**Hand-over after the customer visit: robotic surveying total station**

The customer sets out roads and building sites. Today one person aims and another carries the prism. They want a motorised total station that finds the prism, follows it and measures angles and distance, so that one person can do the job. We expect to sell 1,500 a year.

**Work**
- Angles to 3 seconds; distance to 2,000 m on a prism and 200 m on a bare wall.
- Telescope of at least 25x, sharp from 2 m to infinity.
- Both axes turn without end, at 45 degrees a second.
- Display and keys usable from either end of the telescope.
- Six hours on one battery at an average of 4 W; battery and data card changed in the field without tools.

**Must fit**
- Tripod screw 5/8-11.
- It lifts off its levelling base and changes places with their target carriers. These have three 9 mm studs, necked to 5.5 mm, on a 72 mm circle.
- Sight line 196 mm above the top of that base, like their targets.
- CompactFlash card. Their radio modem and a 12 V battery hang on the tripod; one plug must bring the instrument serial data and 12 V.

**Limits**
- Ready for work, with base and battery: 7 kg at most, and within 250 x 230 x 440 mm high, for their vehicle racks.
- Levels up on a tripod head that slopes 5 degrees in any direction.

**Treatment**
- Rain and dust to IP54, from -20 to +50 °C.
- It is snatched up by its handle: 190 N.
- People bump it: 50 N sideways at the top.

**Cost**
Aim for a factory cost of 4,000 dollars. They compare us with instruments that need two people, so we can't pass on expensive tooling.

Processes and suppliers are open.

The designer's answer:

**What the 196 mm leaves room for**

The sight line's height is fixed, and the telescope must swing right through below it. Its outermost point, the rounded front edge of its lower cover, runs on a radius of 97.3 mm. The saddle's cover lies 98.3 mm below the tilt axis, so 1.0 mm is left. Between the levelling base and the top of that cover remain 97.7 mm for foot, bearings, circle, drive and tilt sensor. They are stacked round and above a hollow spindle.

The load cases are:
- **Bump:** 50 N at the top, 295 mm above the upper azimuth bearing, is 14.8 N m. Over bearings 24 mm apart that is about 620 N on the lower one and 670 N on the upper.
- **Base:** the same bump pulls (19.2 - 1.6 N m) / 84 mm = 210 N on one footscrew.
- **Snatch:** 190 N in the grip.

**Main choices**

| Question | Chosen | Rejected, and why |
|---|---|---|
| Drive | Spur pair and worm, 640:1 | Spur gears alone need four stages at 6:1 or less, and a brake to hold still |
| Azimuth bearing | Two preloaded P2 ball bearings | A lapped plain axis needs a micrometre fit that must survive 70 K |
| Frame | One U-shaped casting, bored in line | Separate standards must be aligned on every instrument; a solid block of 136 x 155 x 262 mm weighs 15 kg, nearly all chips |
| Optics | Sight, distance and aiming through one objective | A second objective beside it sees a near target from another place |

The cost aim decides that both axes share motor, gears, worm, clutch, bearings, glass circle, reading heads and slip ring. Each is then bought or made in lots for 3,000 axes a year.

**Turning fast, standing still, giving way**

At 45°/s an axis makes 7.5 rpm, and the motor 7.5 x 160 x 4 = 4,800 rpm.

| | Azimuth | Tilt |
|---|---|---|
| Needed | about 0.15 N m: 0.03 kg m² brought to speed in 0.25 s, plus drag | about 0.1 N m, mostly imbalance and drag |
| Motor and gears, cold | (19.4 - 10.7 mN m) x 160 x 0.31 = 0.43 N m | the same |
| Rated | 0.35 N m | 0.35 N m |
| Clutch slips | 90 N x 0.12 x (23 + 22 mm) = 0.49 N m | the same |

The worm's lead angle of 4° is below the friction angle, so it holds without current or a brake. A spring clutch between wheel and axis lets a hand swing the instrument past the worm. When it slips, the 40 mm wheel radius puts 12 N on the worm. A 16.5 N plunger takes the end play out against that. Another presses the worm into the wheel with 6.1 N, where 4.4 N push them apart.

**Where three seconds come from**

A 78 mm glass circle sits on each axis, read at 36.5 mm radius. Three seconds are 0.5 µm there, so the heads must split a pixel of about 8 µm into fifteen. Two heads face each other, which cancels eccentricity.

Bearing run-out of 2.5 µm tilts the standing axis by up to 2.5 µm / 24 mm = 21 seconds. A two-axis liquid compensator on that axis reads it. The tilt axis, with bearings 97 mm apart, wobbles about 5 seconds, and nothing reads that; the controller subtracts it by a table measured on each instrument.

**One telescope, three beams**

An objective of 110 mm and a moving lens of -45 mm give 266 mm; with a 9 mm eyepiece that is 29.6x. Three lasers join in a milled block and leave through the middle of the objective: red for walls, infrared for prisms, infrared for aiming. A camera centres the prism, and a fan laser with its own receiver finds a lost one. The three lasers, the distance receiver and the reticle have adjusting screws, because no machined seat points them well enough.

**A base that levels without play**

Footscrews stand 56 mm from the axis and move 10 mm in all. In the worst direction that levels 10 / 97, or 5.9°. Their ball ends sit in radial V-grooves, held down by a spring plate. At 210 N an arm sees 210 x 20 / (24 x 1.2² / 6) = 730 MPa, so it must be full-hard 301 strip, which yields at 965 MPa.

**What each piece is made of**

| Pieces | Material | Process, and what it asks |
|---|---|---|
| Frame, telescope body, tribrach, base plate, panel backs | A356 | Gravity die casting: draft, and stock on machined faces. A pressure die costs too much for this volume |
| Side covers, hoods, handle, panel fronts, knobs | ASA | Moulding, 2.3 mm main walls; stands sunlight |
| Spindle, trunnions, azimuth bush | Stainless 303 | Turned; bearing seats ground |
| Worm; wheel | 42CrMo4; phosphor bronze | Turned and threaded; hobbed |
| Drive, laser, sensor and search blocks | 6061-T6 | Milled from bar; no tool to pay for |
| Saddle cover, doors, decks | 5052-H32 | Laser-cut; the doors rolled |
| Gaskets | Closed-cell foam | Die-cut |

Motors, bearings, slip rings, circles, optics, lasers, displays, battery and sockets are bought.

**Wires through endless axes**

The modem's plug sits in the foot, which doesn't turn. Its wires, with a fuse in the supply, pass a slip ring and rise through the spindle's 12 mm bore. A second slip ring on the left trunnion feeds the telescope. Looms cross the saddle under its cover, through windows into the standards.

**Order of assembly, and service**

1. Build the base and azimuth axis, and screw on the frame.
2. Fit azimuth drive, compensator and crossing looms; close the saddle.
3. Build and align the telescope on the bench.
4. Lower it between the standards. The trunnions enter from outside: their 42 mm flanges pass the 44 mm bores.
5. Add tilt circle, drive and boards, then panels, covers and handle.

Battery and card lie behind quarter-turn doors. Four screws free each side cover for access to the boards or tilt drive.

**Against the brief**

| Target | Verdict |
|---|---|
| 7 kg | Met: 6.2 kg estimated |
| 250 x 230 x 440 mm | Met: 226 x 203 x 389, or 394 with the footscrews fully up |
| Sight line, tripod, studs | Met: 196 mm; 5/8-11; 72 mm circle |
| Level on 5° | Met: 5.9° in the worst direction |
| 25x, from 2 m | Met: 29.6x, from 1.7 m, by calculation |
| Endless turning, 45°/s | Turning met; speed to be tested, also cold and on a low battery |
| Display and keys at both ends | Met: two panels |
| Six hours at 4 W | Met on nominal capacity: 7.4 V x 3.8 Ah / 4 W = 7.0 h; cold to be tested. Six hours need 85% of that, and lithium-ion cells usually give less at -20 °C, so work there calls for a pack of higher capacity |
| Battery and card without tools; modem plug | Met |
| 3 seconds; 2,000 m and 200 m; finding and following the prism | To be tested; beyond 31° of slope the 3 seconds depend on how well the tilt axis's wobble repeats |
| IP54; -20 to +50 °C | To be tested |
| 190 N snatch | To be tested, with a stronger azimuth preload spring |
| 50 N bump | To be tested; an arm of the spring plate reaches 730 MPa |
| 4,000 dollars | Not costed; served by shared axis parts and modest tooling. Parts, tools and bench time must be priced before release |

Weak spots, of which the first stays open; the other two are countered, and each leaves a test:
- In a snatch, foot and base hang on the azimuth bearings' 50 N preload spring with about 1.5 kg x 190 N / 6.2 kg = 46 N. A harder jerk lifts the axis briefly. So thin a margin can't rest on estimated masses: the spring must become stronger, and the bearings' drag be worked out anew.
- Uncorrected, the tilt axis's wobble can put 5 x tan 31° = 3 seconds into a horizontal angle, and more on steeper sights. Each instrument's wobble is therefore measured through a full turn of the telescope and subtracted by the controller, which costs bench time. How well it repeats has to be tested before release; if it repeats badly, the target may still be missed on steep sights, and the tilt bearings must be picked for less run-out.
- A red laser of 4 mW would make the instrument Class 3R while it measures to walls. Ours gives 1 mW at most, and the optics can only weaken it. That is the limit of Class 2, where blinking protects the eye. The controller keeps both infrared lasers off meanwhile, as their light counts toward that limit. This may cost range or time on a bare wall, so the 200 m must be tested at that power.

design.py (build123d, millimetres) builds the pieces and their assembly, and ends with product, the parts list, where each made piece names the folder of its shop programs. Its other words: bodies: what moves as one, the first standing still; joins: how the copies of a body hold; joints: a tree, each at 0 in the pose drawn; stops: copies that meet at the end of a range; couples: gears, screws, belts and cables; followers: pushed along until they touch; cables: drawn only; order: each copy with the way it comes from, and how far; show: about six seconds of the product at work; pushed: stays until it is moved on; yearly: how many are made in a year; spec: the ratings, loads, sizes and flows of such a product; drives: what moves each axis; tools: tool points with their payload. Part 1 of 5:

FILE: design.py
"""Robotic total station on its tribrach: azimuth and tilt axes with worm drives, glass circles and a coaxial telescope."""
import math
from functools import cache

from build123d import *


def tan(degrees):
    return math.tan(math.radians(degrees))


def polar(radius, degrees):
    return radius * math.cos(math.radians(degrees)), radius * math.sin(math.radians(degrees))


def circle_of(count, radius, start=0):
    return [polar(radius, start + 360 * k / count) for k in range(count)]


def corners(x, y):
    return [(a * x, b * y) for a in SIDES for b in SIDES]


# Main sizes
DISH = 44  # top of the tribrach, footscrews at mid travel
TILT = DISH + 196
TOP = DISH + 345
WIDTH = 226  # over the knobs
LENGTH = 203  # over both panels
SIDES = (-1, 1)
CAST_WALL = 4
WALL = 2.3  # of the mouldings
GASKET, GASKET_SHEET = 0.7, 1  # soft closed-cell foam, squeezed and free
THICK_GASKET, THICK_SHEET = 1.4, 2  # the same, where two assemblies meet
SEAL_WASHERS, WASHER_T = {2: 4.2, 2.5: 5, 3: 6}, 0.4  # nylon, under the screws that the rain reaches: diameters by thread, thickness
PITCH = {1.6: 0.35, 2: 0.4, 2.5: 0.45, 3: 0.5, 4: 0.7, 5: 0.8}  # metric coarse
DOWEL_HOLE, STOP_PIN_HOLE = 1.98, 2.98  # press fits for 2 and 3 mm pins
PILOT = 1.75  # for 2.2 mm screws in plastic
LEAD_IN = 0.7  # at the mouth of a machined bore in a casting
SCREW_PLUNGER, PRESS_PLUNGER = (4, 9, 2.5, 0.8), (3, 4, 2, 0.6)  # ball plungers: diameter, length, ball, stroke
PLUNGER_HOLE, PRESS_NOSE = 2.95, 0.3  # for a pressed-in plunger; its ball stands out this far, and gives 2.5 N
UP, DOWN = (0, 0, 1), (0, 0, -1)
ALONG_Y = Plane(origin=(0, 0, 0), x_dir=(-1, 0, 0), z_dir=(0, 1, 0))  # sketches read (-x, z)

# Tribrach, drawn with one footscrew on +x
TRIBRACH_TURN = -78
BASE_TIP, BASE_SIDE, BASE_CORNER = 76.5, 60.5, 20  # to the unrounded corner, to the middle of a side, corner radius
BASE_RIM, BASE_FLOOR = 13, 5
BASE_RELIEF, BASE_PAD_D = 0.8, 22  # it stands on three faced pads, one under each footscrew
TRIPOD_THREAD, TRIPOD_PITCH, TRIPOD_BOSS, TRIPOD_BOSS_D = 15.875, 2.309, 16, 28  # 5/8-11 UNC tripod screw
INSERT_THREAD, INSERT_PITCH, INSERT_L = 20, 1.5, 15  # a steel insert takes its wear
FOOTSCREWS = circle_of(3, 56)
FOOTSCREW_THREAD, FOOTSCREW_PITCH, FOOTSCREW_TRAVEL = 8, 0.75, 5
FOOTSCREW_SEAT, FOOTSCREW_TOP = 7, 42
BALL_D, BALL_NECK, FORK = 9, 5, 6.4
SEAT_D, SEAT_SHANK, SEAT_GROOVE, SEAT_FLOOR = 13, 9, 10, 3.6  # three radial V-grooves locate the balls, and let them spread as the tribrach tilts
DRAINS, DRAIN_D = circle_of(3, 22, 60), 5  # over the opening of the tripod's head
SPRING_PLATE_Z, SPRING_PLATE_T = 12, 1.2  # a push of 50 N at the handle pulls 210 N on one arm: 730 MPa
CRANK_R, CRANK, CRANK_BEND, CRANK_FREE = 38, 1.5, 5, 2  # its arms are bent down 2 degrees more than they sit: 0.6 mm, or about 100 N on each ball
SPRING_PLATE_SCREWS = circle_of(3, 33)
FOOT_KNOB_D, FOOT_KNOB_Z, FOOT_KNOB_H = 35, 15.8, 10.5  # at the greatest tilt, 6.8 degrees, a knob's rim still passes 0.5 mm over the spring plate
BODY_UNDER, BODY_D, BODY_BOSS_TOP = 31.5, 100, 50
NUT_D, NUT_BELOW, NUT_ABOVE, NUT_COLLAR = 12, 7, 5.5, 15
TAKE_UP_Z = -3  # a nylon-tipped screw in the nut's collar takes the play out of the thread
STUDS = circle_of(3, 36)
STUD_D, STUD_NECK = 9, 5.5
LOCK_Z, LOCK_T, LOCK_HUB, LOCK_PLATE_D, LOCK_ROOM = 36, 2, 46, 86, 88
LOCK_FLOAT, STUD_RAMP, LOCK_SPRING_ROOM = 0.3, 0.5, 56  # the plate climbs the studs' cones against its spring, which draws the foot down
LOCK_ANGLE, LOCK_SWING, LOCK_THROW = 300, 8, 4.2  # where the knob is, the plate's turn, the crank's radius
LOCK_AXIS, LOCK_SHAFT_D, LOCK_BOSS_END = 33.4, 12, 54
LOCK_COVER_SCREWS = circle_of(3, 19, 60)
VIAL_AT, VIAL_D, VIAL_H, VIAL_FLOOR, VIAL_BOSS_TOP = (-59, 0), 14, 11, 36.2, 47
VIAL_DOME, VIAL_PLAY, VIAL_SCREWS = 0.8, 0.4, circle_of(3, 4.8, 180)  # three screws from below rock the vial on the dome of its base, by up to 2 degrees

# Parts that both axes share
# Class P2 rings run true within 2.5 um, and their seats are finished to suit them: the tilt axis wobbles 5 seconds at most, and the compensator reads what the standing axis does
BEARING_BORE, BEARING_D, BEARING_W = 20, 32, 7  # 6804 with seals, which close the standards at the trunnions
JOURNAL, SLIDING_SEAT = BEARING_BORE + 0.01, BEARING_D + 0.01  # k5; G6 for the standing axis's sprung outer ring
PRELOAD_H = 1.6  # wave spring on an outer ring, at work
WHEEL_MODULE, WHEEL_TEETH, WHEEL_T = 0.5, 160, 4
WORM_PITCH_D, WORM_LENGTH, WORM_JOURNAL = 7, 16, 4
WORM_LEAD = math.pi * WHEEL_MODULE
WORM_DISTANCE = (WHEEL_MODULE * WHEEL_TEETH + WORM_PITCH_D) / 2
LEAD_ANGLE = math.degrees(math.atan(WHEEL_MODULE / WORM_PITCH_D))
SPUR_MODULE, PINION_TEETH, GEAR_TEETH, SPUR_SHIFT = 0.4, 14, 56, 0.3
MOTOR_DISTANCE = SPUR_MODULE * (PINION_TEETH + GEAR_TEETH) / 2
HUB_SEAT, HUB_FLANGE, HUB_THREAD = 39, 54, 38  # the thread has a pitch of 1
RUNNING_T, CLUTCH_H, ADJUSTER_T = 1, 2.2, 5
CIRCLE_D, CIRCLE_T = 78, 3
HEAD_R, HEAD_W, HEAD_D, HEAD_PITCH, SENSOR_BOARD_T = 36.5, 34, 14, 27, 1
HEAD_SCREWS = corners(HEAD_PITCH / 2, HEAD_R)
SLIP_BORE, SLIP_FLAT, SLIP_ROTOR, SLIP_D, SLIP_H, SLIP_EARS = 16, 7.3, 26, 38, 6, 27  # a flat turns the rotor, so the ring slides off
SLIP_FOOT_SCREWS = [(0, -22), (0, 22)]  # each ear has a plain hole here, and a tapped one at its end
PLUG, PLUG_DEPTH, SLIP_PLUG = (7.2, 2.8), 3, 10.4  # socket for a six-way JST SH plug, and its radius on a rotor

# Drive unit: x along the worm, y toward the wheel's axis, z along that axis.
DRIVE_BASE, DRIVE_PLATE = 14, 5.5
FAR_WALL, NEAR_WALL, DRIVE_WALL, FAR_WALL_T = -17, 19, 5, 8  # inner faces, thicknesses
WORM_BUSH_D, WORM_END, GEAR_X, GEAR_T, GEAR_HUB_D = 9, -21.5, 26, 3, 5.2
WORM_BEARING_W, WORM_BEARING_FLANGE = 4, (10.3, 1)  # F684, 4 x 9 x 4; its flange lies on the near wall's inner face
PLUNGER_PLATE_T, PLUNGER_PLATE_SCREWS = 3, [(-8.5, -4.8), (-8.5, 4.8)]  # (y, z)
DRIVE_EARS, DRIVE_BOLTS = [(-12, -26.5), (12, -26.5)], (-7, 7)  # the tilt drive is screwed down by its ears, the azimuth drive edgeways against a ledge
DRIVE_LEDGE, LEDGE_HALF, LEDGE_TOP = -10.5, 12.5, 80.2
# The worm swings in its ball bearing, and its far bush floats in a slot. A plunger presses that toward the wheel with 3 N, which is 6.1 N at the mesh:
# both flanks bear, against 4.4 N that part them when the clutch slips, and the worm follows 0.12 mm of run-out either way.
WORM_FLOAT, MESH_NOSE = 0.25, 0.6
# The end plunger stands in a plate on the block, so it leaves the bush free: its 16.5 N go in on the axis and out through the ball bearing, and the clutch slips at 12 N.
PLUNGER_NOSE = 0.2  # it is screwed in until its ball stands out this far
MOTOR_D, MOTOR_L, MOTOR_SCREWS, MOTOR_PLUG, MOTOR_SLIT = 16, 34, [(0, -5), (0, 5)], -4.2, 2.5
DRIVE_PAD_X, DRIVE_PAD_Z = 47, 74
WHEEL_X, WHEEL_Z = DRIVE_PAD_X + DRIVE_BASE, DRIVE_PAD_Z + DRIVE_BASE
AZIMUTH_DRIVE = Pos(-WORM_DISTANCE, 0, WHEEL_Z) * Rot(Z=-90)
TILT_DRIVE = Plane(origin=(WHEEL_X, 0, TILT - WORM_DISTANCE), x_dir=(0, 1, 0), z_dir=(1, 0, 0)).location

# Azimuth axis but for the foot
FOOT_D, FOOT_TOP, FOOT_NECK, FOOT_CEILING = 93, 64, 76, 60
FOOT_RIM, RIM_Z, LABYRINTH = 97.8, 59, 0.3  # the rim, with a groove of grease, runs this close in the frame's skirt
SOCKET_ANGLE, SOCKET_Z = 60, 51.5  # on the foot; for an elbow plug, which the panels pass over
SOCKET_L, FUSE_L, FUSE_DROP = 17, 7, 2.8  # a fuse on the socket's supply pin guards the slip ring and the loom
BUSH_BOTTOM, BUSH_TOP, BUSH_FLATS = 66, 97, 50  # by these flats it is drawn onto the foot's shoulder with 10 N m, before the circle goes on
SPINDLE_PILOT, SPINDLE_BORE, SPINDLE_FLANGE, SPINDLE_SCREWS = 20, 12, 44, circle_of(4, 17, 45)
SPINDLE_TOP, SPINDLE_MOUTH = 108, 0.8
PLUMMET_Z, PLUMMET_D, LASER_D, LASER_L = 92, 10, 6, 14
PLUMMET_SCREWS, PLUMMET_FLANGE, PLUMMET_TOP = circle_of(3, 8), 19.5, SPINDLE_TOP + 2.6  # they rock the tube in the spindle's mouth, by up to 2 degrees, until the dot stands still

# Tilt axis
TRUNNION_PILOT, TRUNNION_FLANGE, TRUNNION_BORE, TRUNNION_SCREWS = 20, 42, 10, circle_of(4, 16.5, 45)
HOUSING_X, HUB_X, HUB_BORE, HUB_END, TRUNNION_SEAL_X = 44, 56, 18, 76.6, 34  # the slip ring floats 1 mm beyond the hub's end
HUB_FLAT, HUB_FLAT_L = 8.5, 5  # on each trunnion, for the hub's set screw

# Frame
FRAME_BOTTOM, FRAME_TOP, SADDLE = 68, 300, 139
SEAM = 68  # x of the joint between frame and side cover
GAP_LOW, GAP_HIGH, TUB_FLOOR = 38.2, 40, 43.5  # inner face of a standard at saddle and top; floor of its hollow
WAIST, WAIST_Z, WAIST_R = 40, 145, 750  # half depth of a standard at its deepest, and the radius of its faces
BULGE_R = 45.5
SKIRT_Z, DRUM_D, DRUM_BORE = 58, 105, 97
DECK_UNDER, DECK_TOP = 104, 110
SNOUT_HALF, SNOUT_TIP = 40, 77.5
STOCK = 1  # on cast faces that are machined
TILT_BORE, TILT_BOSS_D, TILT_BOSS_X = 44, 58, 51
HOUSING_SCREWS = circle_of(4, 25, 45)
COVER_SCREWS = [(0, 293.5), (-33.5, 176), (33.5, 176)]  # (y, z)
COVER_TAB, TAB_HALF, TAB_T = (0, 64.5), 4, 3  # a fourth screw, under the standard, holds the cover's lower edge on its gasket
LUG_X, LUG_Z = 62.5, 314
SADDLE_SCREWS, SADDLE_T = corners(19, 22), 2
SADDLE_VIAL, SADDLE_VIAL_D, SADDLE_VIAL_SCREWS = (0, 25), 12, circle_of(3, 9, 90)
VIAL_FLANGE_T, VIAL_CUSHION = 2, 1.2  # three screws draw its flange against an O-ring under the cover, and tilt it by up to a degree
LOOM_Y, LOOM_Z = 28.5, 127  # windows between saddle and standards
HEAD_LEADS, HEAD_LEAD_D = [(0, -30), (0, 30)], 9.5  # holes in the deck that pass the reading heads' plugs
COMPENSATOR_Z, COMPENSATOR_SCREWS = 116.5, [polar(27, angle) for angle in (0, 108, 252)]
SHROUD_SCREWS = circle_of(3, 28, 60)
MAIN_BOARD_POSTS = [(-14, 289), (14, 289), (-25, 188), (25, 188), (-27.5, 109), (27.5, 109)]  # (y, z)
MOTOR_BOARD_POSTS = [(y, z) for y in (-17, 17) for z in (110, 152)]
BOARD_BOSS_X, MAIN_BOARD_X, SPOT_FACE = 51, 76, 8.6  # the posts of main board and battery box are faced, for the seals of card and battery
BOX_SCREWS, BOX_X, BOX_H = [(-29.5, 108), (28, 150)], 47, 36  # battery box

# Side covers, doors and knobs
CROWN, CROWN_Z, CROWN_R = 101.5, 181, 770
COVER_DRAFT, FLANK_STEP = 8, 3
SHIELD_EDGE = [(37, 178), (32.5, 125), (21, FRAME_BOTTOM - 2)]  # the raised middle of a cover: (y, z)
BULGE_END, BAND_W = 88, 3.5  # the band stands along the seam, as wide as the frame
COVER_SCREW_SEAT = 90
DOOR_T, TAPE_W = 2, 2.4  # aluminium, stiff enough to squeeze its seal from one latch
DOORS = {-1: (26.5, 159, 230, 209), 1: (23.5, 86, 166, 121)}  # half width, bottom, top, height of the latch
DOOR_RESTS, REST_D = {-1: (20, 225.5), 1: (19.5, 90.7)}, 2  # (y, z): a door's short end bears on two pips, so the latch levers its long end onto the seal
KNOBS = {-1: (-24, 89), 1: (-23, 200)}  # (y, z)
KNOB_SEAT, KNOB_D, KNOB_H = 92.3, 33, 14
CARD_Z, CARD_REACH = 176, (163, 192)  # finger and thumb go in below and above the card
BATTERY = (40, 40, 71)
BATTERY_Z, PAD_T, BATTERY_KEY = 126, 11.5, 20  # the pad is squeezed by 1.5 mm, and holds the battery on its contacts
LATCH_D, LATCH_H, LATCH_STEM, LATCH_FLATS, LATCH_REACH, LATCH_SEAL = 21, 11.7, 7, 5, DOOR_T + GASKET + WALL + 0.02, 14

# Handle
HANDLE_OUTER = [(92, FRAME_TOP), (81, 345), (65.5, TOP)]  # (x, z)
HANDLE_INNER, HANDLE_FOOT, HANDLE_SHOULDER, HANDLE_UNDER = 54, 50, 328, 371
HANDLE_DEPTH = (24, 10)  # half depth at foot and top
HANDLE_PINS = [(side * 62, 358) for side in SIDES]  # (x, z)
BUTTON_D, BUTTON_SEAT, BUTTON_END = 11, 8, 23.5
HANDLE_PAD_TOP, HANDLE_PAD = 323, 0.4  # the covers' band runs on round the buttons, this proud
CENTRE_MARK = 2  # a cone in the top of the grip, on the standing axis, for centring under a point in a roof
COIN_SLOT = 1.5, 1.2  # width and depth

# Control panels, drawn face up about the middle of the face
PANEL_W, PANEL_H, PANEL_T, PANEL_SPLIT, PANEL_LEAN, PANEL_Z = 158, 98, 17, 8, 27.5, 105.5
PANEL_SCREWS, PANEL_SCREW_SEAT = [*corners(72, 43.5), (30, 43.5), (18, -43.5)], -1.8
PANEL_MOUNTS = [(x, y) for x in (-33, 33) for y in (-17, 27)]
PANEL_PORT, PORT_D = (0, 24), 12
DISPLAY_AT, DISPLAY_W, DISPLAY_H = (-21, 5.5), 82, 60
WINDOW_LEDGE, WINDOW_T, WINDOW_TAPE, DISPLAY_T = 2.5, 1, 0.8, 5  # the window hangs on foam tape, which the bezel's growth over 40 K shears by 22%
DISPLAY_PROPS, DISPLAY_PROP_D = [(DISPLAY_AT[0] + x, DISPLAY_AT[1] + y) for x, y in corners(37.5, 26.5)], 7  # padded posts behind the display take the finger's push
MAT_T, KEY_PROUD, KEY_GAP, KEY_WEB, BOARD_T = 1.2, 1.2, 0.25, 0.8, 1.6
POWER_KEY = (68, -29)
KEYS = ([(-56 + 13.4 * k, -38.5, 11, 5.5) for k in range(6)] + [(32.5, 35.5 - 10.2 * k, 11, 5.5) for k in range(6)]
        + [(47.5 + 10.8 * i, 35.5 - 10.2 * k, 8, 5.5) for i in range(3) for k in range(4)]
        + [(x, 35.5 - 10.2 * k, 12, 5.5) for x in (50.5, 65) for k in (4, 5)] + [(25, -38, 9, 6.5), (*POWER_KEY, 6, 13)])  # x, y, width, height
ARROWS = [(58, -32, 0), (47, -25.5, 90), (36, -32, 180), (47, -38.5, 270)]  # x, y, the way it points

# Telescope, drawn about the crossing of the axes with the objective toward -y
SCOPE_W, SCOPE_L, SCOPE_H = 73, 130, 62  # middle body
HOOD_TOP, HOOD_LEAN, HOOD_REAR = 86, 4.4, 68.5
HOOD_FRONT = {1: 67, -1: 76}  # height of the front edge of the upper and the lower cover
SHORT_POST, LONG_POST = 35, 45
HOOD_SCREWS = {1: [(x, y, SHORT_POST) for x, y in corners(30, 56.5)], -1: [(x, y, post) for y, post in ((-20, LONG_POST), (56.5, SHORT_POST)) for x in (-30, 30)]}  # x, y, standoff
SIGHT_Z, SIGHT_D, SIGHT_L, SIGHT_AXIS, SIGHT_FOOT, SIGHT_SCREWS = 84, 9, 38, 6.8, 12, [(-8, -7), (-8, 7)]
SIGHT_PILOT = 5.5  # blind, so that no rain gets in
GUIDE_LIGHTS, GUIDE_D, GUIDE_Y = [(-20.3, 57), (20.3, 57)], 16, -63.3  # (x, z)
# Each lens throws the edge of a stop, which lies in its focus, to infinity: the red light shines up to 9 degrees to one side of the line of sight, the yellow one to the other,
# and both are seen only in a lane 41 mm wide. The stops are shifted on a collimator as their cement sets.
GUIDE_STOP_Z, GUIDE_STOP_T, GUIDE_L = 16.5, 0.5, 25
GUIDE_FIELD_HALF, GUIDE_FIELD_Z = 29.5, 35  # a shallow field round the guide lights
FAN_RECEIVER, FAN_SENDER, FAN_WINDOW_D, FAN_WINDOW_W = (-18.5, -62.5), (0, -67), 19, 9
OBJECTIVE_RING_D, OBJECTIVE_END, OBJECTIVE_D, APERTURE, OBJECTIVE_Y, CELL_PILOT = 57, -79, 42, 40, -70, 48
FOCUS_RING_D, FOCUS_RING_END, EYEPIECE_D, EYEPIECE_END = 56, 78, 23, 92
# The lasers rise from the lower deck to the exit mirror behind the objective. The splitter's rear face throws the echo back onto that 6 mm mirror, where its cone is 3 mm wide:
# all but the mirror's own shadow, or 96%, is turned up to a focus 9 mm over the axis, which the relay lens throws onto the receiver. The splitter's diagonal sends the aiming light to the camera.
# Focus: 110 and -45 mm give 266, or 30 x with a 9 mm eyepiece, and the lens goes 9.4 of its 12 mm from infinity to 1.7 m.
# The focus lens is an achromatic doublet, and the objective is computed with it: alone it brings blue 0.13 mm short of red, which cancels what splitter and prism add.
# Blue and red then meet at infinity, and lie 0.06 mm apart at 1.7 m.
# The objective cell is turned until the exit mirror faces the lasers, and then locked; splitter and camera are aligned on a collimator as they are bonded.
BEAM_Y, SPLITTER, SPLITTER_ROOM, CELL_SCREW_Y = -51, 25, 36, -58.5
CAMERA_Y, CELL_SEAL_Y = -SPLITTER / 2, -63.2
RELAY_D, RELAY_Z = 8, 25
KEY_SLOT = 2.5, 1  # for the tube keys that tighten focus tube and lock ring: width and depth
TUBE_D, TUBE_BORE, TUBE_THREAD, TUBE_SHOULDER, TUBE_END = 26, 20, 24, 8, 76
SLEEVE_D, FOCUS_THREAD, FOCUS_PITCH, FOCUS_Y, FOCUS_TRAVEL = 36, 32, 2, 23, 6
DECK_T, DECK_SCREWS = 3, corners(29.5, 44)
SENSOR_BLOCK_H, SENSOR_BLOCK_SCREWS, ATTENUATOR_Y = 12, [(-8, -26), (8, -26)], -40
RECEIVER_D, RECEIVER_L, RECEIVER_ROOM, RECEIVER_SCREWS = 8, 12, 9, (30, 150, 270)  # three screws centre it on the echo, by up to 0.5 mm
# From the front: 670 nm for bare surfaces, 780 nm for prisms, 850 nm for aiming. Each cube turns its own laser and passes the longer waves from behind;
# what leaks through the front one falls on the reference receiver, whose beat is the zero of the echo's phase.
# The two infrared beams together are 0.92 of the Class 1 limit. The red one only works on command, while the controller keeps both of them off, and its 1 mW is the limit of Class 2.
LASER_BLOCK_H, LASERS_Y, CUBE, SEARCH_SCREWS = 12.5, (-41, -30, -19), 6, [(9, -50.5), (-7.5, -34.2)]
LASER_NOSE, LASER_LAND, LASER_ROOM = 4, 1.5, 6.8  # a laser rocks on the land at its nose, which steers its beam by up to 10 mrad
LASER_TAIL, LASER_VEE = 16, 35  # there a plunger holds it on two adjusting screws, this many degrees each side of the vertical
LASER_FILL_X, LASER_FILL_D = 9, 2.5  # through this hole the gap round it is filled with slow epoxy; it is aimed before that sets, and is then bonded over 10 mm
SEARCH_Y, SEARCH_UNDER, SEARCH_BOARD_SCREWS = (-54, -30), -71.5, [(-26, -50.5), (11, -68)]
SCOPE_BOARD_POSTS = corners(21, 21)  # about the middle of a board
SCOPE_BOARD_Y, SCOPE_BOARD_LIFT = 26, 10

# Boards. The main board is drawn (y, z), with its plugs facing the cover and its chips the frame; the motor board is drawn (-y, z)
MAIN_BOARD_CORNERS = [(32, 104), (32, LOOM_Z - 7), (25.5, LOOM_Z - 7), (25.5, LOOM_Z + 7), (32, LOOM_Z + 7), (32, 165), (29.5, 170), (29.5, 228), (19, 293), (8.5, 293), (8.5, 284)]  # half, notched for the looms
MAIN_PLUGS = {"foot": (-14, 116), "front head": (-14, 128), "battery": (-14, 140), "front panel": (-14, 152), "tilt knob": (-14, 164), "azimuth knob": (-4, 108), "motors": (0, 146),
              "plummet": (14, 116), "rear head": (14, 128), "compensator": (14, 140), "rear panel": (14, 152), "lower head": (12, 195), "upper head": (12, 274), "telescope": (-10, 204)}  # (y, z)
MOTOR_PLUGS = {"azimuth": (0, 111), "tilt": (-6, 133), "main": MAIN_PLUGS["motors"]}  # (y, z)
DISTANCE_PLUGS = {"main": (-22, 18), "reference": (-22, 36), "link": (-11, 4.5), "search": (0, 4.5), "receiver": (11, 4.5),
                  "laser 3": (22, 16), "laser 2": (22, 26), "laser 1": (22, 36)}  # (x, y) in the telescope
CAMERA_PLUGS = {"link": (-11, 4.5), "camera": (0, 4.5), "attenuator": (11, 4.5), "left light": (-22, 26), "right light": (22, 26)}
SEARCH_PLUG, PANEL_PLUG, DISPLAY_PLUG, DISPLAY_MOUTH = (0, -57), (34, 18), (33, 0), 4.4  # (x, z) in the telescope; (x, y) in a panel
SENSOR_LAMP, SENSOR_WIRES = (0, -3.8), (5.6, -4.2)  # on a sensor board, whose line of pixels lies in its middle
CARD, CARD_SOCKET = (42.8, 3.3, 36.4), (46, 6, 28)  # CompactFlash type I; 11 mm of it stand out
SOCKET_SUNK = 20  # how far the socket reaches behind the board's face


# ---------------------------------------------------------------- features
def place(origin, z_dir=UP, x_dir=None):
    return Plane(origin=origin, x_dir=x_dir, z_dir=z_dir).location


def outline(points, plane=Plane.XY):
    """A closed figure. A corner (u, v, r) is rounded by r, and (u, v, -c) is chamfered by c."""
    clockwise = sum(a[0] * b[1] - b[0] * a[1] for a, b in zip(points, points[1:] + points[:1])) < 0
    with BuildSketch(plane) as figure:
        Polygon(*[p[:2] for p in points[::-1 if clockwise else 1]], align=None)
        for u, v, size in [p for p in points if len(p) == 3]:
            corner = figure.vertices().sort_by_distance((u, v, 0))[0]
            fillet(corner, size) if size > 0 else chamfer(corner, -size)
    return figure.sketch


def window(u0, u1, v0, v1, radius=0):
    """A rectangle between its sides, with rounded corners."""
    return outline([(u, v, radius) if radius else (u, v) for u, v in ((u0, v0), (u1, v0), (u1, v1), (u0, v1))])


def disc(centre, diameter):
    with BuildSketch() as figure:
        with Locations(centre):
            Circle(diameter / 2)
    return figure.sketch


def slab(figure, start, end, plane=Plane.XY, draft=0, mode=Mode.ADD):
    """Extrudes a figure between two levels of a plane; it narrows by the draft toward the end, or widens by a negative one."""
    base = plane.offset(start)
    way = plane.z_dir * math.copysign(1, end - start)
    solids = [Solid.extrude(base * face, way * abs(end - start)) for face in figure.faces()]
    if draft:
        walls = [[face for face in solid.faces() if abs(face.normal_at().dot(way)) < 0.5] for solid in solids]
        solids = [solid.draft(faces, Plane(base.origin, z_dir=way), draft) for solid, faces in zip(solids, walls)]
    add(solids, mode=mode)


def posts(points, diameter, start, end, plane=Plane.XY, draft=0, mode=Mode.ADD):
    """Round posts between two levels of a plane, of that diameter at the end, and wider by the draft at the start."""
    way, length = plane.z_dir * math.copysign(1, end - start), abs(end - start)
    root = diameter / 2 + length * tan(draft)
    feet = [Plane(plane.from_local_coords((u, v, start)), z_dir=way) for u, v in points]
    add([Solid.make_cone(root, diameter / 2, length, foot) if draft else Solid.make_cylinder(root, length, foot) for foot in feet], mode=mode)


def bores(points, diameter, start, end, plane=Plane.XY, draft=0):
    posts(points, diameter, start, end, plane, draft, Mode.SUBTRACT)


def lead_in(centre, diameter, mouth, inward, plane=Plane.XY):
    """Chamfers a bore at a level of a plane; inward is 1 or -1."""
    bores([centre], diameter, mouth - inward * 0.5, mouth + inward * LEAD_IN, plane, draft=45)


def turned(profile, mode=Mode.ADD):
    """Revolves a half section about z; its corners are (diameter, z) or (diameter, z, radius or -chamfer)."""
    revolve(outline([(d / 2, *rest) for d, *rest in profile], Plane.XZ), Axis.Z, mode=mode)


def seal_groove(diameter, middle):
    """The corners, in rising z, of a spigot's groove for an O-ring of 1.5 mm cord."""
    return [(diameter, middle - 1), (diameter - 2.35, middle - 1), (diameter - 2.35, middle + 1), (diameter, middle + 1)]


def plain(mouths, along, diameter, depth, countersink=0, ream=False):
    """Drilled holes, to the depth of their full diameter."""
    return [dict(at=Vector(at), along=Vector(along), d=diameter, depth=depth, countersink=countersink, ream=ream) for at in mouths]


def tapped(mouths, along, size, depth, pitch=None):
    """Tapped holes, to the depth of their thread."""
    return [dict(at=Vector(at), along=Vector(along), d=size, depth=depth, pitch=pitch or PITCH[size]) for at in mouths]


def level(points, height, plane=Plane.XY):
    return [plane.from_local_coords((u, v, height)) for u, v in points]


def drill(holes):
    """Cuts holes with their countersink, the core hole under a thread, and the drill's point."""
    tools = []
    for hole in holes:
        radius, depth, pitch, sink = hole["d"] / 2, hole["depth"], hole.get("pitch", 0), hole.get("countersink", 0) / 2
        core, end = radius - pitch / 2, depth + 2 * pitch
        section = [(0, 0), *([(sink, 0), (radius, sink - radius)] if sink else [(radius, 0)]), (radius, depth)]
        section += [(core, depth), (core, end)] * bool(pitch) + [(0, end + core * tan(31))]
        face = Face(Wire.make_polygon([(r, 0, z) for r, z in section]))
        tools.append(Solid.revolve(face, 360, Axis.Z).moved(place(hole["at"], hole["along"])))
    add(tools, mode=Mode.SUBTRACT)


def flutes(count, diameter, groove, start, end):
    """Grip flutes round a knob; they deepen toward its top, for draft."""
    bores(circle_of(count, diameter / 2 + groove * 0.2, 180 / count), groove, end, start, draft=1.5)


# ---------------------------------------------------------------- tribrach
def base_outline(inset=0):
    tips = circle_of(3, BASE_TIP - inset * 1.1)
    with BuildSketch() as figure:
        with BuildLine():
            for k, middle in enumerate(circle_of(3, BASE_SIDE - inset, 60)):
                ThreePointArc(tips[k], middle, tips[(k + 1) % 3])
        make_face()
        fillet(figure.vertices(), BASE_CORNER - inset)
    return figure.sketch


BASE_HOLES = (tapped(level(SPRING_PLATE_SCREWS, SPRING_PLATE_Z), DOWN, 3, 7) + plain(level(DRAINS, BASE_FLOOR), DOWN, DRAIN_D, BASE_FLOOR + 0.5)
              + plain(level(FOOTSCREWS, BASE_FLOOR), DOWN, SEAT_SHANK, BASE_FLOOR + 2, countersink=SEAT_SHANK + 1, ream=True))


@cache
def base_casting():
    with BuildPart() as base:
        slab(base_outline(), BASE_RELIEF, BASE_RIM, draft=4)
        fillet(base.edges().group_by(Axis.Z)[-1], 1.5)
        slab(base_outline(5.5), BASE_RIM, BASE_FLOOR, draft=12, mode=Mode.SUBTRACT)
        posts([(0, 0)], TRIPOD_BOSS_D, BASE_FLOOR, TRIPOD_BOSS, draft=5)
        posts(SPRING_PLATE_SCREWS, 9, BASE_FLOOR, SPRING_PLATE_Z + STOCK, draft=5)
        fillet(base.edges().filter_by_position(Axis.Z, BASE_FLOOR - 0.01, BASE_FLOOR + 0.01), 1.5)
        posts(FOOTSCREWS, BASE_PAD_D, BASE_RELIEF, -STOCK, draft=10)
    return base.part


def make_base_plate():
    with BuildPart() as base:
        add(base_casting())
        slab(base_outline(), 0, -2 * STOCK, mode=Mode.SUBTRACT)
        bores([(0, 0)], INSERT_THREAD, 0, TRIPOD_BOSS)
        bores(SPRING_PLATE_SCREWS, 12, SPRING_PLATE_Z, SPRING_PLATE_Z + 2)
        drill(BASE_HOLES)
    return base.part


GROOVE_FLOOR_HALF = SEAT_GROOVE / 2 - (FOOTSCREW_SEAT - SEAT_FLOOR)


def footscrew_seat_blank():
    with BuildPart() as blank:
        turned([(3, 1), (SEAT_SHANK + 0.04, 1, -0.4), (SEAT_SHANK + 0.04, BASE_FLOOR), (SEAT_D, BASE_FLOOR), (SEAT_D, FOOTSCREW_SEAT), (3, FOOTSCREW_SEAT)])  # water drains through it
    return blank.part


def make_footscrew_seat():
    with BuildPart() as seat:
        add(footscrew_seat_blank())
        groove = [(-SEAT_GROOVE / 2, FOOTSCREW_SEAT), (-GROOVE_FLOOR_HALF, SEAT_FLOOR), (GROOVE_FLOOR_HALF, SEAT_FLOOR), (SEAT_GROOVE / 2, FOOTSCREW_SEAT)]
        slab(outline(groove), -SEAT_D, SEAT_D, Plane.YZ, mode=Mode.SUBTRACT)
    return seat.part


ARM_HALF, FOOTSCREW_R = 12, FOOTSCREWS[0][0]


def spring_plate_outline():
    with BuildSketch() as figure:
        Circle(30)
        with PolarLocations(FOOTSCREW_R / 2 + 10, 3):
            RectangleRounded(FOOTSCREW_R - 8, 2 * ARM_HALF, 6)
        with PolarLocations(FOOTSCREW_R + 6, 3):
            SlotCenterToCenter(14, FORK, mode=Mode.SUBTRACT)  # forks for the footscrews' necks
        Circle(15, mode=Mode.SUBTRACT)
        with Locations(*SPRING_PLATE_SCREWS):
            Circle(1.7, mode=Mode.SUBTRACT)
    return figure.sketch


def make_spring_plate():
    knee, tip, drop = CRANK_R + SPRING_PLATE_T * tan(CRANK / 2), CRANK_R + 30, 30 * tan(CRANK)
    arm = outline([(0, 0), (CRANK_R, 0, CRANK_BEND), (tip, -drop), (knee + 30, SPRING_PLATE_T - drop), (knee, SPRING_PLATE_T, CRANK_BEND + SPRING_PLATE_T), (0, SPRING_PLATE_T)])
    with BuildPart() as plate:
        posts([(0, 0)], 62, 0, SPRING_PLATE_T)
        for angle in (0, 120, 240):
            slab(arm, -ARM_HALF - 1, ARM_HALF + 1, Plane.XZ.rotated((0, 0, angle)))
        slab(spring_plate_outline(), -5, 5, mode=Mode.INTERSECT)
    return plate.part


FORK_Z = SPRING_PLATE_Z - (FOOTSCREW_R - CRANK_R) * tan(CRANK)
BALL_TOP, NECK_START = [FORK_Z + (FORK - d) / 2 for d in (BALL_D, BALL_NECK)]  # the fork bears on the cone between them, and presses the ball into its seat
FOOTSCREW_HOLES = tapped([(0, 0, FOOTSCREW_TOP)], DOWN, 4, 9)


def make_footscrew():
    hub_top, tip = BODY_UNDER - NUT_BELOW - FOOTSCREW_TRAVEL, FOOTSCREW_SEAT - 2.84
    with BuildPart() as screw:  # its ball end rocks in the seat and under the fork as the tribrach tilts
        turned([(0, tip), (BALL_D, tip, 4), (BALL_D, BALL_TOP), (BALL_NECK, NECK_START), (BALL_NECK, FOOT_KNOB_Z - 1), (12, FOOT_KNOB_Z - 1), (12, FOOT_KNOB_Z),
                (10, FOOT_KNOB_Z), (10, hub_top, -0.3), (6.8, hub_top), (6.8, hub_top + 1.5), (FOOTSCREW_THREAD, hub_top + 1.5), (FOOTSCREW_THREAD, FOOTSCREW_TOP, -0.5), (0, FOOTSCREW_TOP)])
        drill(FOOTSCREW_HOLES)
    return screw.part


@cache
def make_footscrew_knob():
    with BuildPart() as knob:
        turned([(9.95, 0), (20.6, 0), (21, FOOT_KNOB_H - WALL), (FOOT_KNOB_D - 5.8, FOOT_KNOB_H - WALL), (FOOT_KNOB_D - 5.4, 0), (FOOT_KNOB_D, 0), (FOOT_KNOB_D - 0.4, FOOT_KNOB_H, 1.5),
                (16.6, FOOT_KNOB_H, 0.5), (16.2, 3), (9.95, 3)])
        flutes(36, FOOT_KNOB_D, 1.6, 0, FOOT_KNOB_H)
    return knob.part


NUT_HOLES = tapped([(NUT_COLLAR / 2, 0, TAKE_UP_Z)], (-1, 0, 0), 3, 5)


def make_footscrew_nut():
    with BuildPart() as nut:
        turned([(FOOTSCREW_THREAD, -NUT_BELOW), (NUT_COLLAR, -NUT_BELOW, -0.4), (NUT_COLLAR, 0), (NUT_D + 0.04, 0), (NUT_D + 0.04, NUT_ABOVE, -0.4), (FOOTSCREW_THREAD, NUT_ABOVE)])
        drill(NUT_HOLES)
    return nut.part


LOCK_PLANE = Plane(origin=(0, 0, LOCK_AXIS), x_dir=(*polar(1, LOCK_ANGLE + 90), 0), z_dir=(*polar(1, LOCK_ANGLE), 0))  # z runs out along the lock's shaft
LOCK_KEEPER, KEEPER_GROOVE = LOCK_BOSS_END - 3, 9.5  # a set screw's tip runs in a groove of the shaft
LOCK_BOSS_UNDER = LOCK_AXIS - 12
LOCK_STOP = (7.05, -7.05)  # a pin that the knob's wings meet, a quarter turn apart
BODY_HOLES = (plain(level(FOOTSCREWS, BODY_UNDER), UP, NUT_D, 20, ream=True) + plain(level(STUDS, LOCK_Z + LOCK_T), UP, STUD_D + 0.1, 7, ream=True)
              + tapped(level(LOCK_COVER_SCREWS, LOCK_Z - LOCK_FLOAT), UP, 3, 9)
              + plain(level([(VIAL_AT[0] + x, y) for x, y in VIAL_SCREWS], BODY_UNDER), UP, 2.4, VIAL_FLOOR - BODY_UNDER + 0.5))  # they drain the vial's pocket too
LOCK_HOLES = (plain(level([(0, 0)], LOCK_BOSS_END, LOCK_PLANE), -LOCK_PLANE.z_dir, LOCK_SHAFT_D, 15, ream=True)
              + plain(level([LOCK_STOP], LOCK_BOSS_END, LOCK_PLANE), -LOCK_PLANE.z_dir, STOP_PIN_HOLE, 5, ream=True) + tapped([(*polar(LOCK_KEEPER, LOCK_ANGLE), LOCK_BOSS_UNDER)], UP, 3, 8))


@cache
def tribrach_casting(stock=0.8):
    with BuildPart() as body:
        posts([(0, 0)], BODY_D - 1.5, BODY_UNDER, DISH + stock, draft=3)
        for angle in (0, 120, 240):
            slab(outline([(40, -17), (63, -7, 2), (63, 7, 2), (40, 17)]).rotate(Axis.Z, angle), BODY_UNDER, DISH - 1, draft=4)  # arms
        posts(FOOTSCREWS, 17, BODY_UNDER, BODY_BOSS_TOP, draft=2)
        slab(window(VIAL_AT[0], -45, -8, 8), BODY_UNDER, DISH - 1, draft=3)
        posts([VIAL_AT], VIAL_D + 6, BODY_UNDER, VIAL_BOSS_TOP, draft=2)
        bores([VIAL_AT], VIAL_D - 2, VIAL_BOSS_TOP + 1, VIAL_FLOOR + STOCK + 0.2, draft=2)
        lock_boss = window(LOCK_ROOM / 2 - 2, LOCK_BOSS_END, -10.5, 10.5, 1).rotate(Axis.Z, LOCK_ANGLE)
        slab(lock_boss, BODY_UNDER, DISH - 1, draft=1)
        slab(lock_boss, BODY_UNDER, LOCK_BOSS_UNDER, draft=1)
        bores([(0, 0)], LOCK_ROOM - 2 * stock - 1.5, LOCK_BOSS_UNDER - 1, LOCK_Z - LOCK_FLOAT - stock, draft=2)
        bores([(0, 0)], 24, DISH + 1, LOCK_Z - 2, draft=3)  # way for the plummet's beam
    return body.part


def make_tribrach_body():
    hub, ceiling, spring = LOCK_Z - LOCK_FLOAT, LOCK_Z + LOCK_T + LOCK_FLOAT, LOCK_Z + LOCK_T + PRELOAD_H
    with BuildPart() as body:
        add(tribrach_casting())
        bores([(0, 0)], FOOT_D + 1, DISH, DISH + 2)
        bores([VIAL_AT], VIAL_D + 2 * VIAL_PLAY, VIAL_BOSS_TOP, VIAL_FLOOR)
        turned([(0, LOCK_BOSS_UNDER - 1), (LOCK_ROOM, LOCK_BOSS_UNDER - 1), (LOCK_ROOM, ceiling), (LOCK_SPRING_ROOM, ceiling), (LOCK_SPRING_ROOM, spring), (LOCK_HUB, spring), (LOCK_HUB, hub), (0, hub)], Mode.SUBTRACT)
        drill(BODY_HOLES + LOCK_HOLES)
    return body.part


LOCK_PIN = (LOCK_THROW * math.sqrt(0.5), LOCK_THROW * math.sqrt(0.5))  # in LOCK_PLANE, locked


def make_lock_plate():
    radius = STUDS[0][0]
    with BuildPart() as plate:
        with BuildSketch():
            Circle(LOCK_PLATE_D / 2)
            Circle(LOCK_HUB / 2 + 0.2, mode=Mode.SUBTRACT)
            for angle in (0, 120, 240):  # keyholes
                SlotArc(Edge.make_circle(radius, start_angle=angle, end_angle=angle + LOCK_SWING), STUD_NECK + 0.4, mode=Mode.SUBTRACT)
            with Locations(*circle_of(3, radius, LOCK_SWING)):
                Circle(STUD_D / 2 + 0.5, mode=Mode.SUBTRACT)
            with Locations(Rot(Z=LOCK_ANGLE) * Pos(LOCK_PLATE_D / 2, LOCK_PIN[0])):
                SlotOverall(10, 3, mode=Mode.SUBTRACT)  # for the crank pin
        extrude(amount=LOCK_T)
    return plate.part


def make_lock_cover():
    with BuildPart() as cover:
        with BuildSketch():
            Circle(30)
            Circle(12, mode=Mode.SUBTRACT)
            with Locations(*LOCK_COVER_SCREWS):
                Circle(1.7, mode=Mode.SUBTRACT)
        extrude(amount=1.5)
    return cover.part


LOCK_SHAFT_START = LOCK_ROOM / 2 + 0.2
LOCK_SHAFT_HOLES = plain(level([LOCK_PIN], LOCK_SHAFT_START), UP, DOWEL_HOLE, 3.9, ream=True)


def make_lock_shaft():
    d = LOCK_SHAFT_D - 0.06
    with BuildPart() as shaft:
        turned([(0, LOCK_SHAFT_START), (d, LOCK_SHAFT_START, -0.3), (d, LOCK_KEEPER - 1.6), (KEEPER_GROOVE, LOCK_KEEPER - 1.6), (KEEPER_GROOVE, LOCK_KEEPER + 1.6), (d, LOCK_KEEPER + 1.6),
                (d, LOCK_BOSS_END + 0.5, -0.3), (6, LOCK_BOSS_END + 0.5), (6, LOCK_BOSS_END + 6.5, -0.4), (0, LOCK_BOSS_END + 6.5)])
        drill(LOCK_SHAFT_HOLES)
    return shaft.part


def make_lock_knob():
    with BuildPart() as knob:
        slab(window(-14, 14, -5.5, 5.5, 3), 0, 8.5, draft=4)
        fillet(knob.edges().group_by(Axis.Z)[-1], 1.2)
        for side in SIDES:
            slab(window(side * 5, side * 11.8, -3.2, 3.2, 1), 0, 6.3, draft=2, mode=Mode.SUBTRACT)
        bores([(0, 0)], 6.1, 0, 3.4, draft=1)
        bores([(0, 0)], 5.95, 3.4, 6.3)
        bores([(0, 0)], 2.5, 8.5, 6.3)
    return knob.part


# ---------------------------------------------------------------- foot and azimuth axis
SLIP_SCREWS = [(0, -SLIP_EARS), (0, SLIP_EARS)]
SOCKET_WAY = Vector(*polar(1, SOCKET_ANGLE))
SOCKET_AT = SOCKET_WAY * FOOT_D / 2 + Vector(0, 0, SOCKET_Z)
FOOT_HOLES = (tapped(level(STUDS, DISH), UP, 5, 9) + tapped(level(SLIP_FOOT_SCREWS, FOOT_CEILING), UP, 2, 4.5)
              + tapped([SOCKET_AT], -SOCKET_WAY, 9, 18, pitch=0.75))


def make_foot():
    with BuildPart() as foot:
        turned([(62.4, DISH), (FOOT_D, DISH, -0.5), (FOOT_D, RIM_Z), (FOOT_RIM, RIM_Z), (FOOT_RIM, RIM_Z + 1.5), (FOOT_RIM - 2, RIM_Z + 1.5), (FOOT_RIM - 2, RIM_Z + 3), (FOOT_RIM, RIM_Z + 3),
                (FOOT_RIM, FOOT_TOP, -0.5), (48, FOOT_TOP), (48, FOOT_NECK, -0.5), (HUB_THREAD, FOOT_NECK), (HUB_THREAD, BUSH_BOTTOM + 2), (HUB_THREAD + 0.6, BUSH_BOTTOM + 2),
                (HUB_THREAD + 0.6, BUSH_BOTTOM), (33, BUSH_BOTTOM), (33, FOOT_CEILING), (60, FOOT_CEILING), (60, DISH + 1.2), (62.4, DISH + 1.2)])
        drill(FOOT_HOLES)
    return foot.part


STUD_SHOULDER = LOCK_Z + LOCK_T + 0.5
STUD_HOLES = plain([(STUD_D / 2, 0, DISH - 3)], (-1, 0, 0), 2, 10)  # for a tommy bar


def make_foot_stud():
    with BuildPart() as stud:
        turned([(0, LOCK_Z - 4), (STUD_D, LOCK_Z - 4, -1.5), (STUD_D, LOCK_Z - STUD_RAMP), (STUD_NECK + 0.8, LOCK_Z), (STUD_NECK, LOCK_Z), (STUD_NECK, STUD_SHOULDER), (STUD_D, STUD_SHOULDER), (STUD_D, DISH),
                (3.8, DISH), (3.8, DISH + 1.5), (5, DISH + 1.5), (5, DISH + 7.5, -0.5), (0, DISH + 7.5)])
        drill(STUD_HOLES)
    return stud.part


def make_foot_cover():
    with BuildPart() as cover:
        posts([(0, 0)], 62, 0, 1)
        bores([(0, 0)], 6, 0, 1)  # for the plummet's beam
    return cover.part


CLUTCH_Z, CLUTCH_X = WHEEL_Z + WHEEL_T / 2, WHEEL_X - WHEEL_T / 2  # the flanges that the wheels are pressed on
UPPER_BEARING_Z = BUSH_TOP - BEARING_W


def make_azimuth_bush():
    seat = CLUTCH_Z - WHEEL_T - RUNNING_T - 0.5
    lower = BUSH_BOTTOM + BEARING_W + PRELOAD_H
    with BuildPart() as bush:
        turned([(SLIDING_SEAT, BUSH_BOTTOM, -0.4), (HUB_THREAD, BUSH_BOTTOM, -0.7), (HUB_THREAD, seat - 2), (HUB_THREAD - 2, seat - 2), (HUB_THREAD - 2, seat), (HUB_SEAT - 0.04, seat), (HUB_SEAT - 0.04, CLUTCH_Z),
                (HUB_FLANGE, CLUTCH_Z), (HUB_FLANGE, CLUTCH_Z + 3), (HUB_SEAT - 0.04, CLUTCH_Z + 3), (HUB_SEAT - 0.04, BUSH_TOP, -0.4), (BEARING_D, BUSH_TOP, -0.4), (BEARING_D, UPPER_BEARING_Z),
                (28, UPPER_BEARING_Z), (28, lower), (SLIDING_SEAT, lower)])
        for side in SIDES:
            slab(window(side * BUSH_FLATS / 2, side * HUB_FLANGE, -HUB_FLANGE, HUB_FLANGE), CLUTCH_Z, CLUTCH_Z + 3, mode=Mode.SUBTRACT)
    return bush.part


SPINDLE_HOLES = tapped(level(SPINDLE_SCREWS, DECK_UNDER), DOWN, 4, 7.5) + tapped(level(PLUMMET_SCREWS, SPINDLE_TOP), DOWN, 2, 4.5)
SLIP_Z = FOOT_CEILING - SLIP_H

# The upper bearing is pressed on first, by its inner ring, and slides into the bush with the spindle; the lower one follows from below, by its inner ring, up to the spacer.
# No pressing force passes the balls. The journal is relieved between them, and ends short, so that the nut clamps rings and spacer.
LOWER_JOURNAL, JOURNAL_RELIEF = (BUSH_BOTTOM + 0.3, BUSH_BOTTOM + BEARING_W), 19.6


def make_spindle():
    with BuildPart() as spindle:
        turned([(SPINDLE_BORE, SLIP_Z, -0.4), (SLIP_BORE - 0.05, SLIP_Z, -0.4), (SLIP_BORE - 0.05, FOOT_CEILING + 0.5), (18, FOOT_CEILING + 0.5, -0.5), (18, BUSH_BOTTOM - 1.6), (16.5, BUSH_BOTTOM - 1.6), (16.5, LOWER_JOURNAL[0]),
                (JOURNAL, LOWER_JOURNAL[0], -0.3), (JOURNAL, LOWER_JOURNAL[1]), (JOURNAL_RELIEF, LOWER_JOURNAL[1]), (JOURNAL_RELIEF, UPPER_BEARING_Z), (JOURNAL, UPPER_BEARING_Z), (JOURNAL, BUSH_TOP),
                (23.5, BUSH_TOP), (23.5, BUSH_TOP + 1), (SPINDLE_FLANGE, BUSH_TOP + 1), (SPINDLE_FLANGE, DECK_UNDER, -0.4),
                (SPINDLE_PILOT - 0.03, DECK_UNDER), (SPINDLE_PILOT - 0.03, SPINDLE_TOP, -0.4), (SPINDLE_BORE, SPINDLE_TOP, -SPINDLE_MOUTH)])
        slab(window(-9, 9, SLIP_FLAT, 9), SLIP_Z, SLIP_Z + SLIP_H + 0.1, mode=Mode.SUBTRACT)
        drill(SPINDLE_HOLES)
    return spindle.part


def make_bearing_spacer():
    bore = BEARING_BORE + 0.1
    with BuildPart() as spacer:
        turned([(bore, LOWER_JOURNAL[1], -0.3), (23.5, LOWER_JOURNAL[1]), (23.5, UPPER_BEARING_Z), (bore, UPPER_BEARING_Z, -0.3)])
    return spacer.part


SPINDLE_NUT_HOLES = plain(level(circle_of(2, 11.5), 0), UP, 2, 2.5)  # for a pin spanner


def make_spindle_nut():
    with BuildPart() as nut:
        turned([(18, 0), (28, 0, -0.4), (28, 4.5), (23.5, 4.5), (23.5, 5), (18, 5)])
        drill(SPINDLE_NUT_HOLES)
    return nut.part


PLUMMET_SLOT, PLUMMET_SLOT_W = 3.8, 3  # lets the tube in past the foot's loom
ROCKER_D, ROCKER_R, PLUMMET_SEAT = 13.4, 1, PLUMMET_Z + 2
PLUMMET_HOLES = plain(level(PLUMMET_SCREWS, PLUMMET_TOP), DOWN, 2.2, 2.2)


def make_plummet_tube():
    rocker = SPINDLE_TOP - SPINDLE_MOUTH + (ROCKER_D - SPINDLE_BORE) / 2 - ROCKER_R * (2 - math.sqrt(2))  # its round shoulder lies in the spindle's cone
    with BuildPart() as tube:
        turned([(4, PLUMMET_Z), (PLUMMET_D, PLUMMET_Z, -0.4), (PLUMMET_D, rocker), (ROCKER_D, rocker, ROCKER_R), (ROCKER_D, PLUMMET_TOP - 2), (PLUMMET_FLANGE, PLUMMET_TOP - 2),
                (PLUMMET_FLANGE, PLUMMET_TOP), (LASER_D + 0.05, PLUMMET_TOP), (LASER_D + 0.05, PLUMMET_SEAT), (4, PLUMMET_SEAT)])
        slab(window(-PLUMMET_FLANGE, -PLUMMET_SLOT, -PLUMMET_SLOT_W / 2, PLUMMET_SLOT_W / 2), PLUMMET_Z, PLUMMET_TOP, mode=Mode.SUBTRACT)
        drill(PLUMMET_HOLES)
    return tube.part


# ---------------------------------------------------------------- worm drive, the same on both axes
def gear_outline(module, teeth, shift=0, backlash=0.05, turn=0):
    """Involute teeth of 20 degrees, the first one on +x."""
    pitch = module * teeth / 2
    base, root, tip = pitch * math.cos(math.radians(20)), pitch - module * (1.25 - shift), pitch + module * (1 + shift)
    involute = lambda r: math.tan(math.acos(min(base / r, 1))) - math.acos(min(base / r, 1))
    half = lambda r: math.degrees((module * (math.pi / 2 + 2 * shift * tan(20)) - backlash) / 2 / pitch + involute(pitch) - involute(r))
    edges = []
    for k in range(teeth):
        middle = turn + 360 * k / teeth
        rising, falling = [[polar(r, middle + side * half(r)) for r in (root, (root + tip) / 2, tip)[::-side]] for side in SIDES]
        flanks = [Edge.make_three_point_arc(*flank) if teeth < 100 else Edge.make_line(flank[0], flank[2]) for flank in (rising, falling)]
        edges += [flanks[0], Edge.make_line(rising[2], falling[0]), flanks[1], Edge.make_line(falling[2], polar(root, middle + 360 / teeth - half(root)))]
    return Face(Wire(edges))


WHEEL_BACKLASH = 0.02  # at the drawn distance; the sprung worm closes it


@cache
def make_worm_wheel():
    twist = math.degrees(WHEEL_T * tan(LEAD_ANGLE) / (WHEEL_MODULE * WHEEL_TEETH / 2))
    ends = [gear_outline(WHEEL_MODULE, WHEEL_TEETH, backlash=WHEEL_BACKLASH, turn=side * twist / 2).moved(Pos(Z=(side + 1) * WHEEL_T / 2)) for side in SIDES]
    with BuildPart() as wheel:
        add(Solid.make_loft([end.outer_wire() for end in ends], ruled=True), clean=False)
        add(Solid.make_cylinder(HUB_SEAT / 2, WHEEL_T), mode=Mode.SUBTRACT, clean=False)
    return wheel.part


def make_running_ring():
    with BuildPart() as ring:
        posts([(0, 0)], 50, 0, RUNNING_T)
        bores([(0, 0)], HUB_SEAT + 0.3, 0, RUNNING_T)
    return ring.part


ADJUSTER_HOLES = plain(level(circle_of(4, 22, 45), ADJUSTER_T), DOWN, 2.5, 2.5) + tapped([(25, 0, ADJUSTER_T / 2)], (-1, 0, 0), 2.5, 7.5)  # for a pin spanner, and the screw that locks it


def make_adjusting_ring():
    with BuildPart() as ring:
        turned([(HUB_THREAD, 0), (50, 0, -0.4), (50, ADJUSTER_T, -0.4), (HUB_THREAD, ADJUSTER_T)])
        drill(ADJUSTER_HOLES)
    return ring.part


NEAR_FACE, FAR_FACE, DRIVE_TOP = NEAR_WALL + DRIVE_WALL, FAR_WALL - FAR_WALL_T, 8
DRIVE_SIDES, BOLT_Z, MESH_PLUNGER_X = (-30, 6), DRIVE_PLATE / 2 - DRIVE_BASE, WORM_END + 1
FAR_POST, NEAR_POST = (FAR_FACE, FAR_WALL, -12, DRIVE_SIDES[1], 1), (NEAR_WALL, NEAR_FACE, -MOTOR_DISTANCE - 7, DRIVE_SIDES[1], 1)
NOTCH_HALF, NOTCH_R = LEDGE_HALF + 3.5, 3
DRIVE_EAR_HOLES = plain(level(DRIVE_EARS, DRIVE_PLATE - DRIVE_BASE), DOWN, 3.4, DRIVE_PLATE + 0.5)
DRIVE_EDGE_HOLES = (plain([(u, DRIVE_SIDES[0], BOLT_Z) for u in DRIVE_BOLTS], (0, 1, 0), 3.4, DRIVE_LEDGE - DRIVE_SIDES[0] + 0.5)
                    + tapped([(MESH_PLUNGER_X, FAR_POST[2], 0)], (0, 1, 0), 4, 9))
DRIVE_SEATS = (plain([(NEAR_FACE, 0, 0)], (-1, 0, 0), WORM_BUSH_D, NEAR_FACE - FAR_FACE + 1, countersink=WORM_BUSH_D + 1, ream=True)
               + plain([(NEAR_FACE, -MOTOR_DISTANCE, 0)], (-1, 0, 0), 6, DRIVE_WALL + 1, ream=True)
               + plain([(NEAR_FACE, w - MOTOR_DISTANCE, a) for w, a in MOTOR_SCREWS], (-1, 0, 0), 1.8, DRIVE_WALL + 0.5))
DRIVE_FAR_HOLES = tapped(level(PLUNGER_PLATE_SCREWS, FAR_FACE, Plane.YZ), (1, 0, 0), 2.5, 6)


def make_drive_block():
    floor = DRIVE_PLATE - DRIVE_BASE
    with BuildPart() as block:
        slab(window(FAR_FACE, NEAR_FACE, *DRIVE_SIDES, 1), -DRIVE_BASE, floor)
        slab(window(-NOTCH_HALF, NOTCH_HALF, DRIVE_LEDGE, DRIVE_SIDES[1] + 2 * NOTCH_R, NOTCH_R), -DRIVE_BASE, floor, mode=Mode.SUBTRACT)
        for post in (FAR_POST, NEAR_POST):
            slab(window(*post), floor, DRIVE_TOP)
        drill(DRIVE_EAR_HOLES + DRIVE_EDGE_HOLES + DRIVE_SEATS + DRIVE_FAR_HOLES)
        with BuildSketch(Plane.YZ.offset(FAR_FACE)):
            SlotCenterToCenter(2 * WORM_FLOAT, WORM_BUSH_D)
        extrude(amount=FAR_WALL_T, mode=Mode.SUBTRACT)
        slab(window(DRIVE_SIDES[0], -MOTOR_DISTANCE, -MOTOR_SLIT / 2, MOTOR_SLIT / 2), NEAR_WALL, NEAR_FACE, Plane.YZ, mode=Mode.SUBTRACT)  # the motor's shaft goes in sideways
    return block.part


PLUNGER_PLATE_HOLES = tapped([(0, 0, PLUNGER_PLATE_T)], DOWN, 4, PLUNGER_PLATE_T + 1.5) + plain(level(PLUNGER_PLATE_SCREWS, PLUNGER_PLATE_T), DOWN, 2.7, PLUNGER_PLATE_T + 0.5)


def make_plunger_plate():
    with BuildPart() as plate:
        slab(window(*FAR_POST[2:4], -DRIVE_TOP, DRIVE_TOP, 2), 0, PLUNGER_PLATE_T)
        drill(PLUNGER_PLATE_HOLES)
    return plate.part


WORM_SHOULDER = FAR_WALL + 1.5
WORM_BEARING_X = NEAR_WALL - WORM_BEARING_FLANGE[1]
GEAR_HUB_X = WORM_BEARING_X + WORM_BEARING_W  # the gear's hub holds the inner ring on the worm's shoulder
FAR_JOURNAL, NEAR_JOURNAL, NEAR_JOURNAL_END = WORM_JOURNAL - 0.04, WORM_JOURNAL - 0.005, GEAR_HUB_X - 0.2
WORM_ROOT = WORM_PITCH_D - 2.5 * WHEEL_MODULE
WORM_GROOVE = WORM_LEAD / 2 - 2.5 * WHEEL_MODULE * tan(20)  # at its floor


def worm_blank():
    shank, tip = WORM_ROOT - 0.25, WORM_PITCH_D + 2 * WHEEL_MODULE
    with BuildPart() as blank:
        turned([(0, WORM_END), (FAR_JOURNAL, WORM_END, -0.3), (FAR_JOURNAL, WORM_SHOULDER), (shank, WORM_SHOULDER), (shank, -WORM_LENGTH / 2), (tip, -WORM_LENGTH / 2), (tip, WORM_LENGTH / 2), (shank, WORM_LENGTH / 2),
                (shank, WORM_BEARING_X), (NEAR_JOURNAL, WORM_BEARING_X), (NEAR_JOURNAL, NEAR_JOURNAL_END, -0.2), (3.03, NEAR_JOURNAL_END), (3.03, GEAR_X + GEAR_T + 0.5, -0.3), (0, GEAR_X + GEAR_T + 0.5)])
    return blank.part


@cache
def make_worm():
    root, tip = WORM_ROOT / 2, WORM_PITCH_D / 2 + WHEEL_MODULE + 0.1
    low, high = WORM_GROOVE / 2, WORM_GROOVE / 2 + (tip - root) * tan(20)
    section = outline([(root, -low), (tip, -high), (tip, high), (root, low)], Plane.XZ)
    groove = Solid.sweep(section.face(), Edge.make_helix(WORM_LEAD, WORM_LEAD, root), is_frenet=True)
    with BuildPart() as worm:
        add(worm_blank())
        for turn in range(-6, 6):
            add(groove.moved(Pos(Z=turn * WORM_LEAD)), mode=Mode.SUBTRACT, clean=False)
    return worm.part


FLOATING_D = WORM_BUSH_D - 0.03
BUSH_ENDS, BUSH_RECESS, RECESS_END = (FAR_FACE + 0.2, WORM_SHOULDER - 0.2), 5, WORM_END + 0.2  # free between plate and shoulder; the recess clears the end plunger


def make_worm_bush():
    with BuildPart() as bush:
        turned([(BUSH_RECESS, BUSH_ENDS[0]), (FLOATING_D, BUSH_ENDS[0], -0.3), (FLOATING_D, BUSH_ENDS[1], -0.4), (WORM_JOURNAL, BUSH_ENDS[1]), (WORM_JOURNAL, RECESS_END), (BUSH_RECESS, RECESS_END)])
    return bush.part


def make_worm_gear():
    with BuildPart() as gear:
        slab(gear_outline(SPUR_MODULE, GEAR_TEETH, -SPUR_SHIFT), 0, GEAR_T)
        posts([(0, 0)], GEAR_HUB_D, GEAR_HUB_X - GEAR_X, 0)
        bores([(0, 0)], 3, GEAR_HUB_X - GEAR_X, GEAR_T)
    return gear.part


def make_motor_pinion():
    with BuildPart() as pinion:
        slab(gear_outline(SPUR_MODULE, PINION_TEETH, SPUR_SHIFT), 0, GEAR_T + 1)
        bores([(0, 0)], 2, 0, GEAR_T + 1)
    return pinion.part
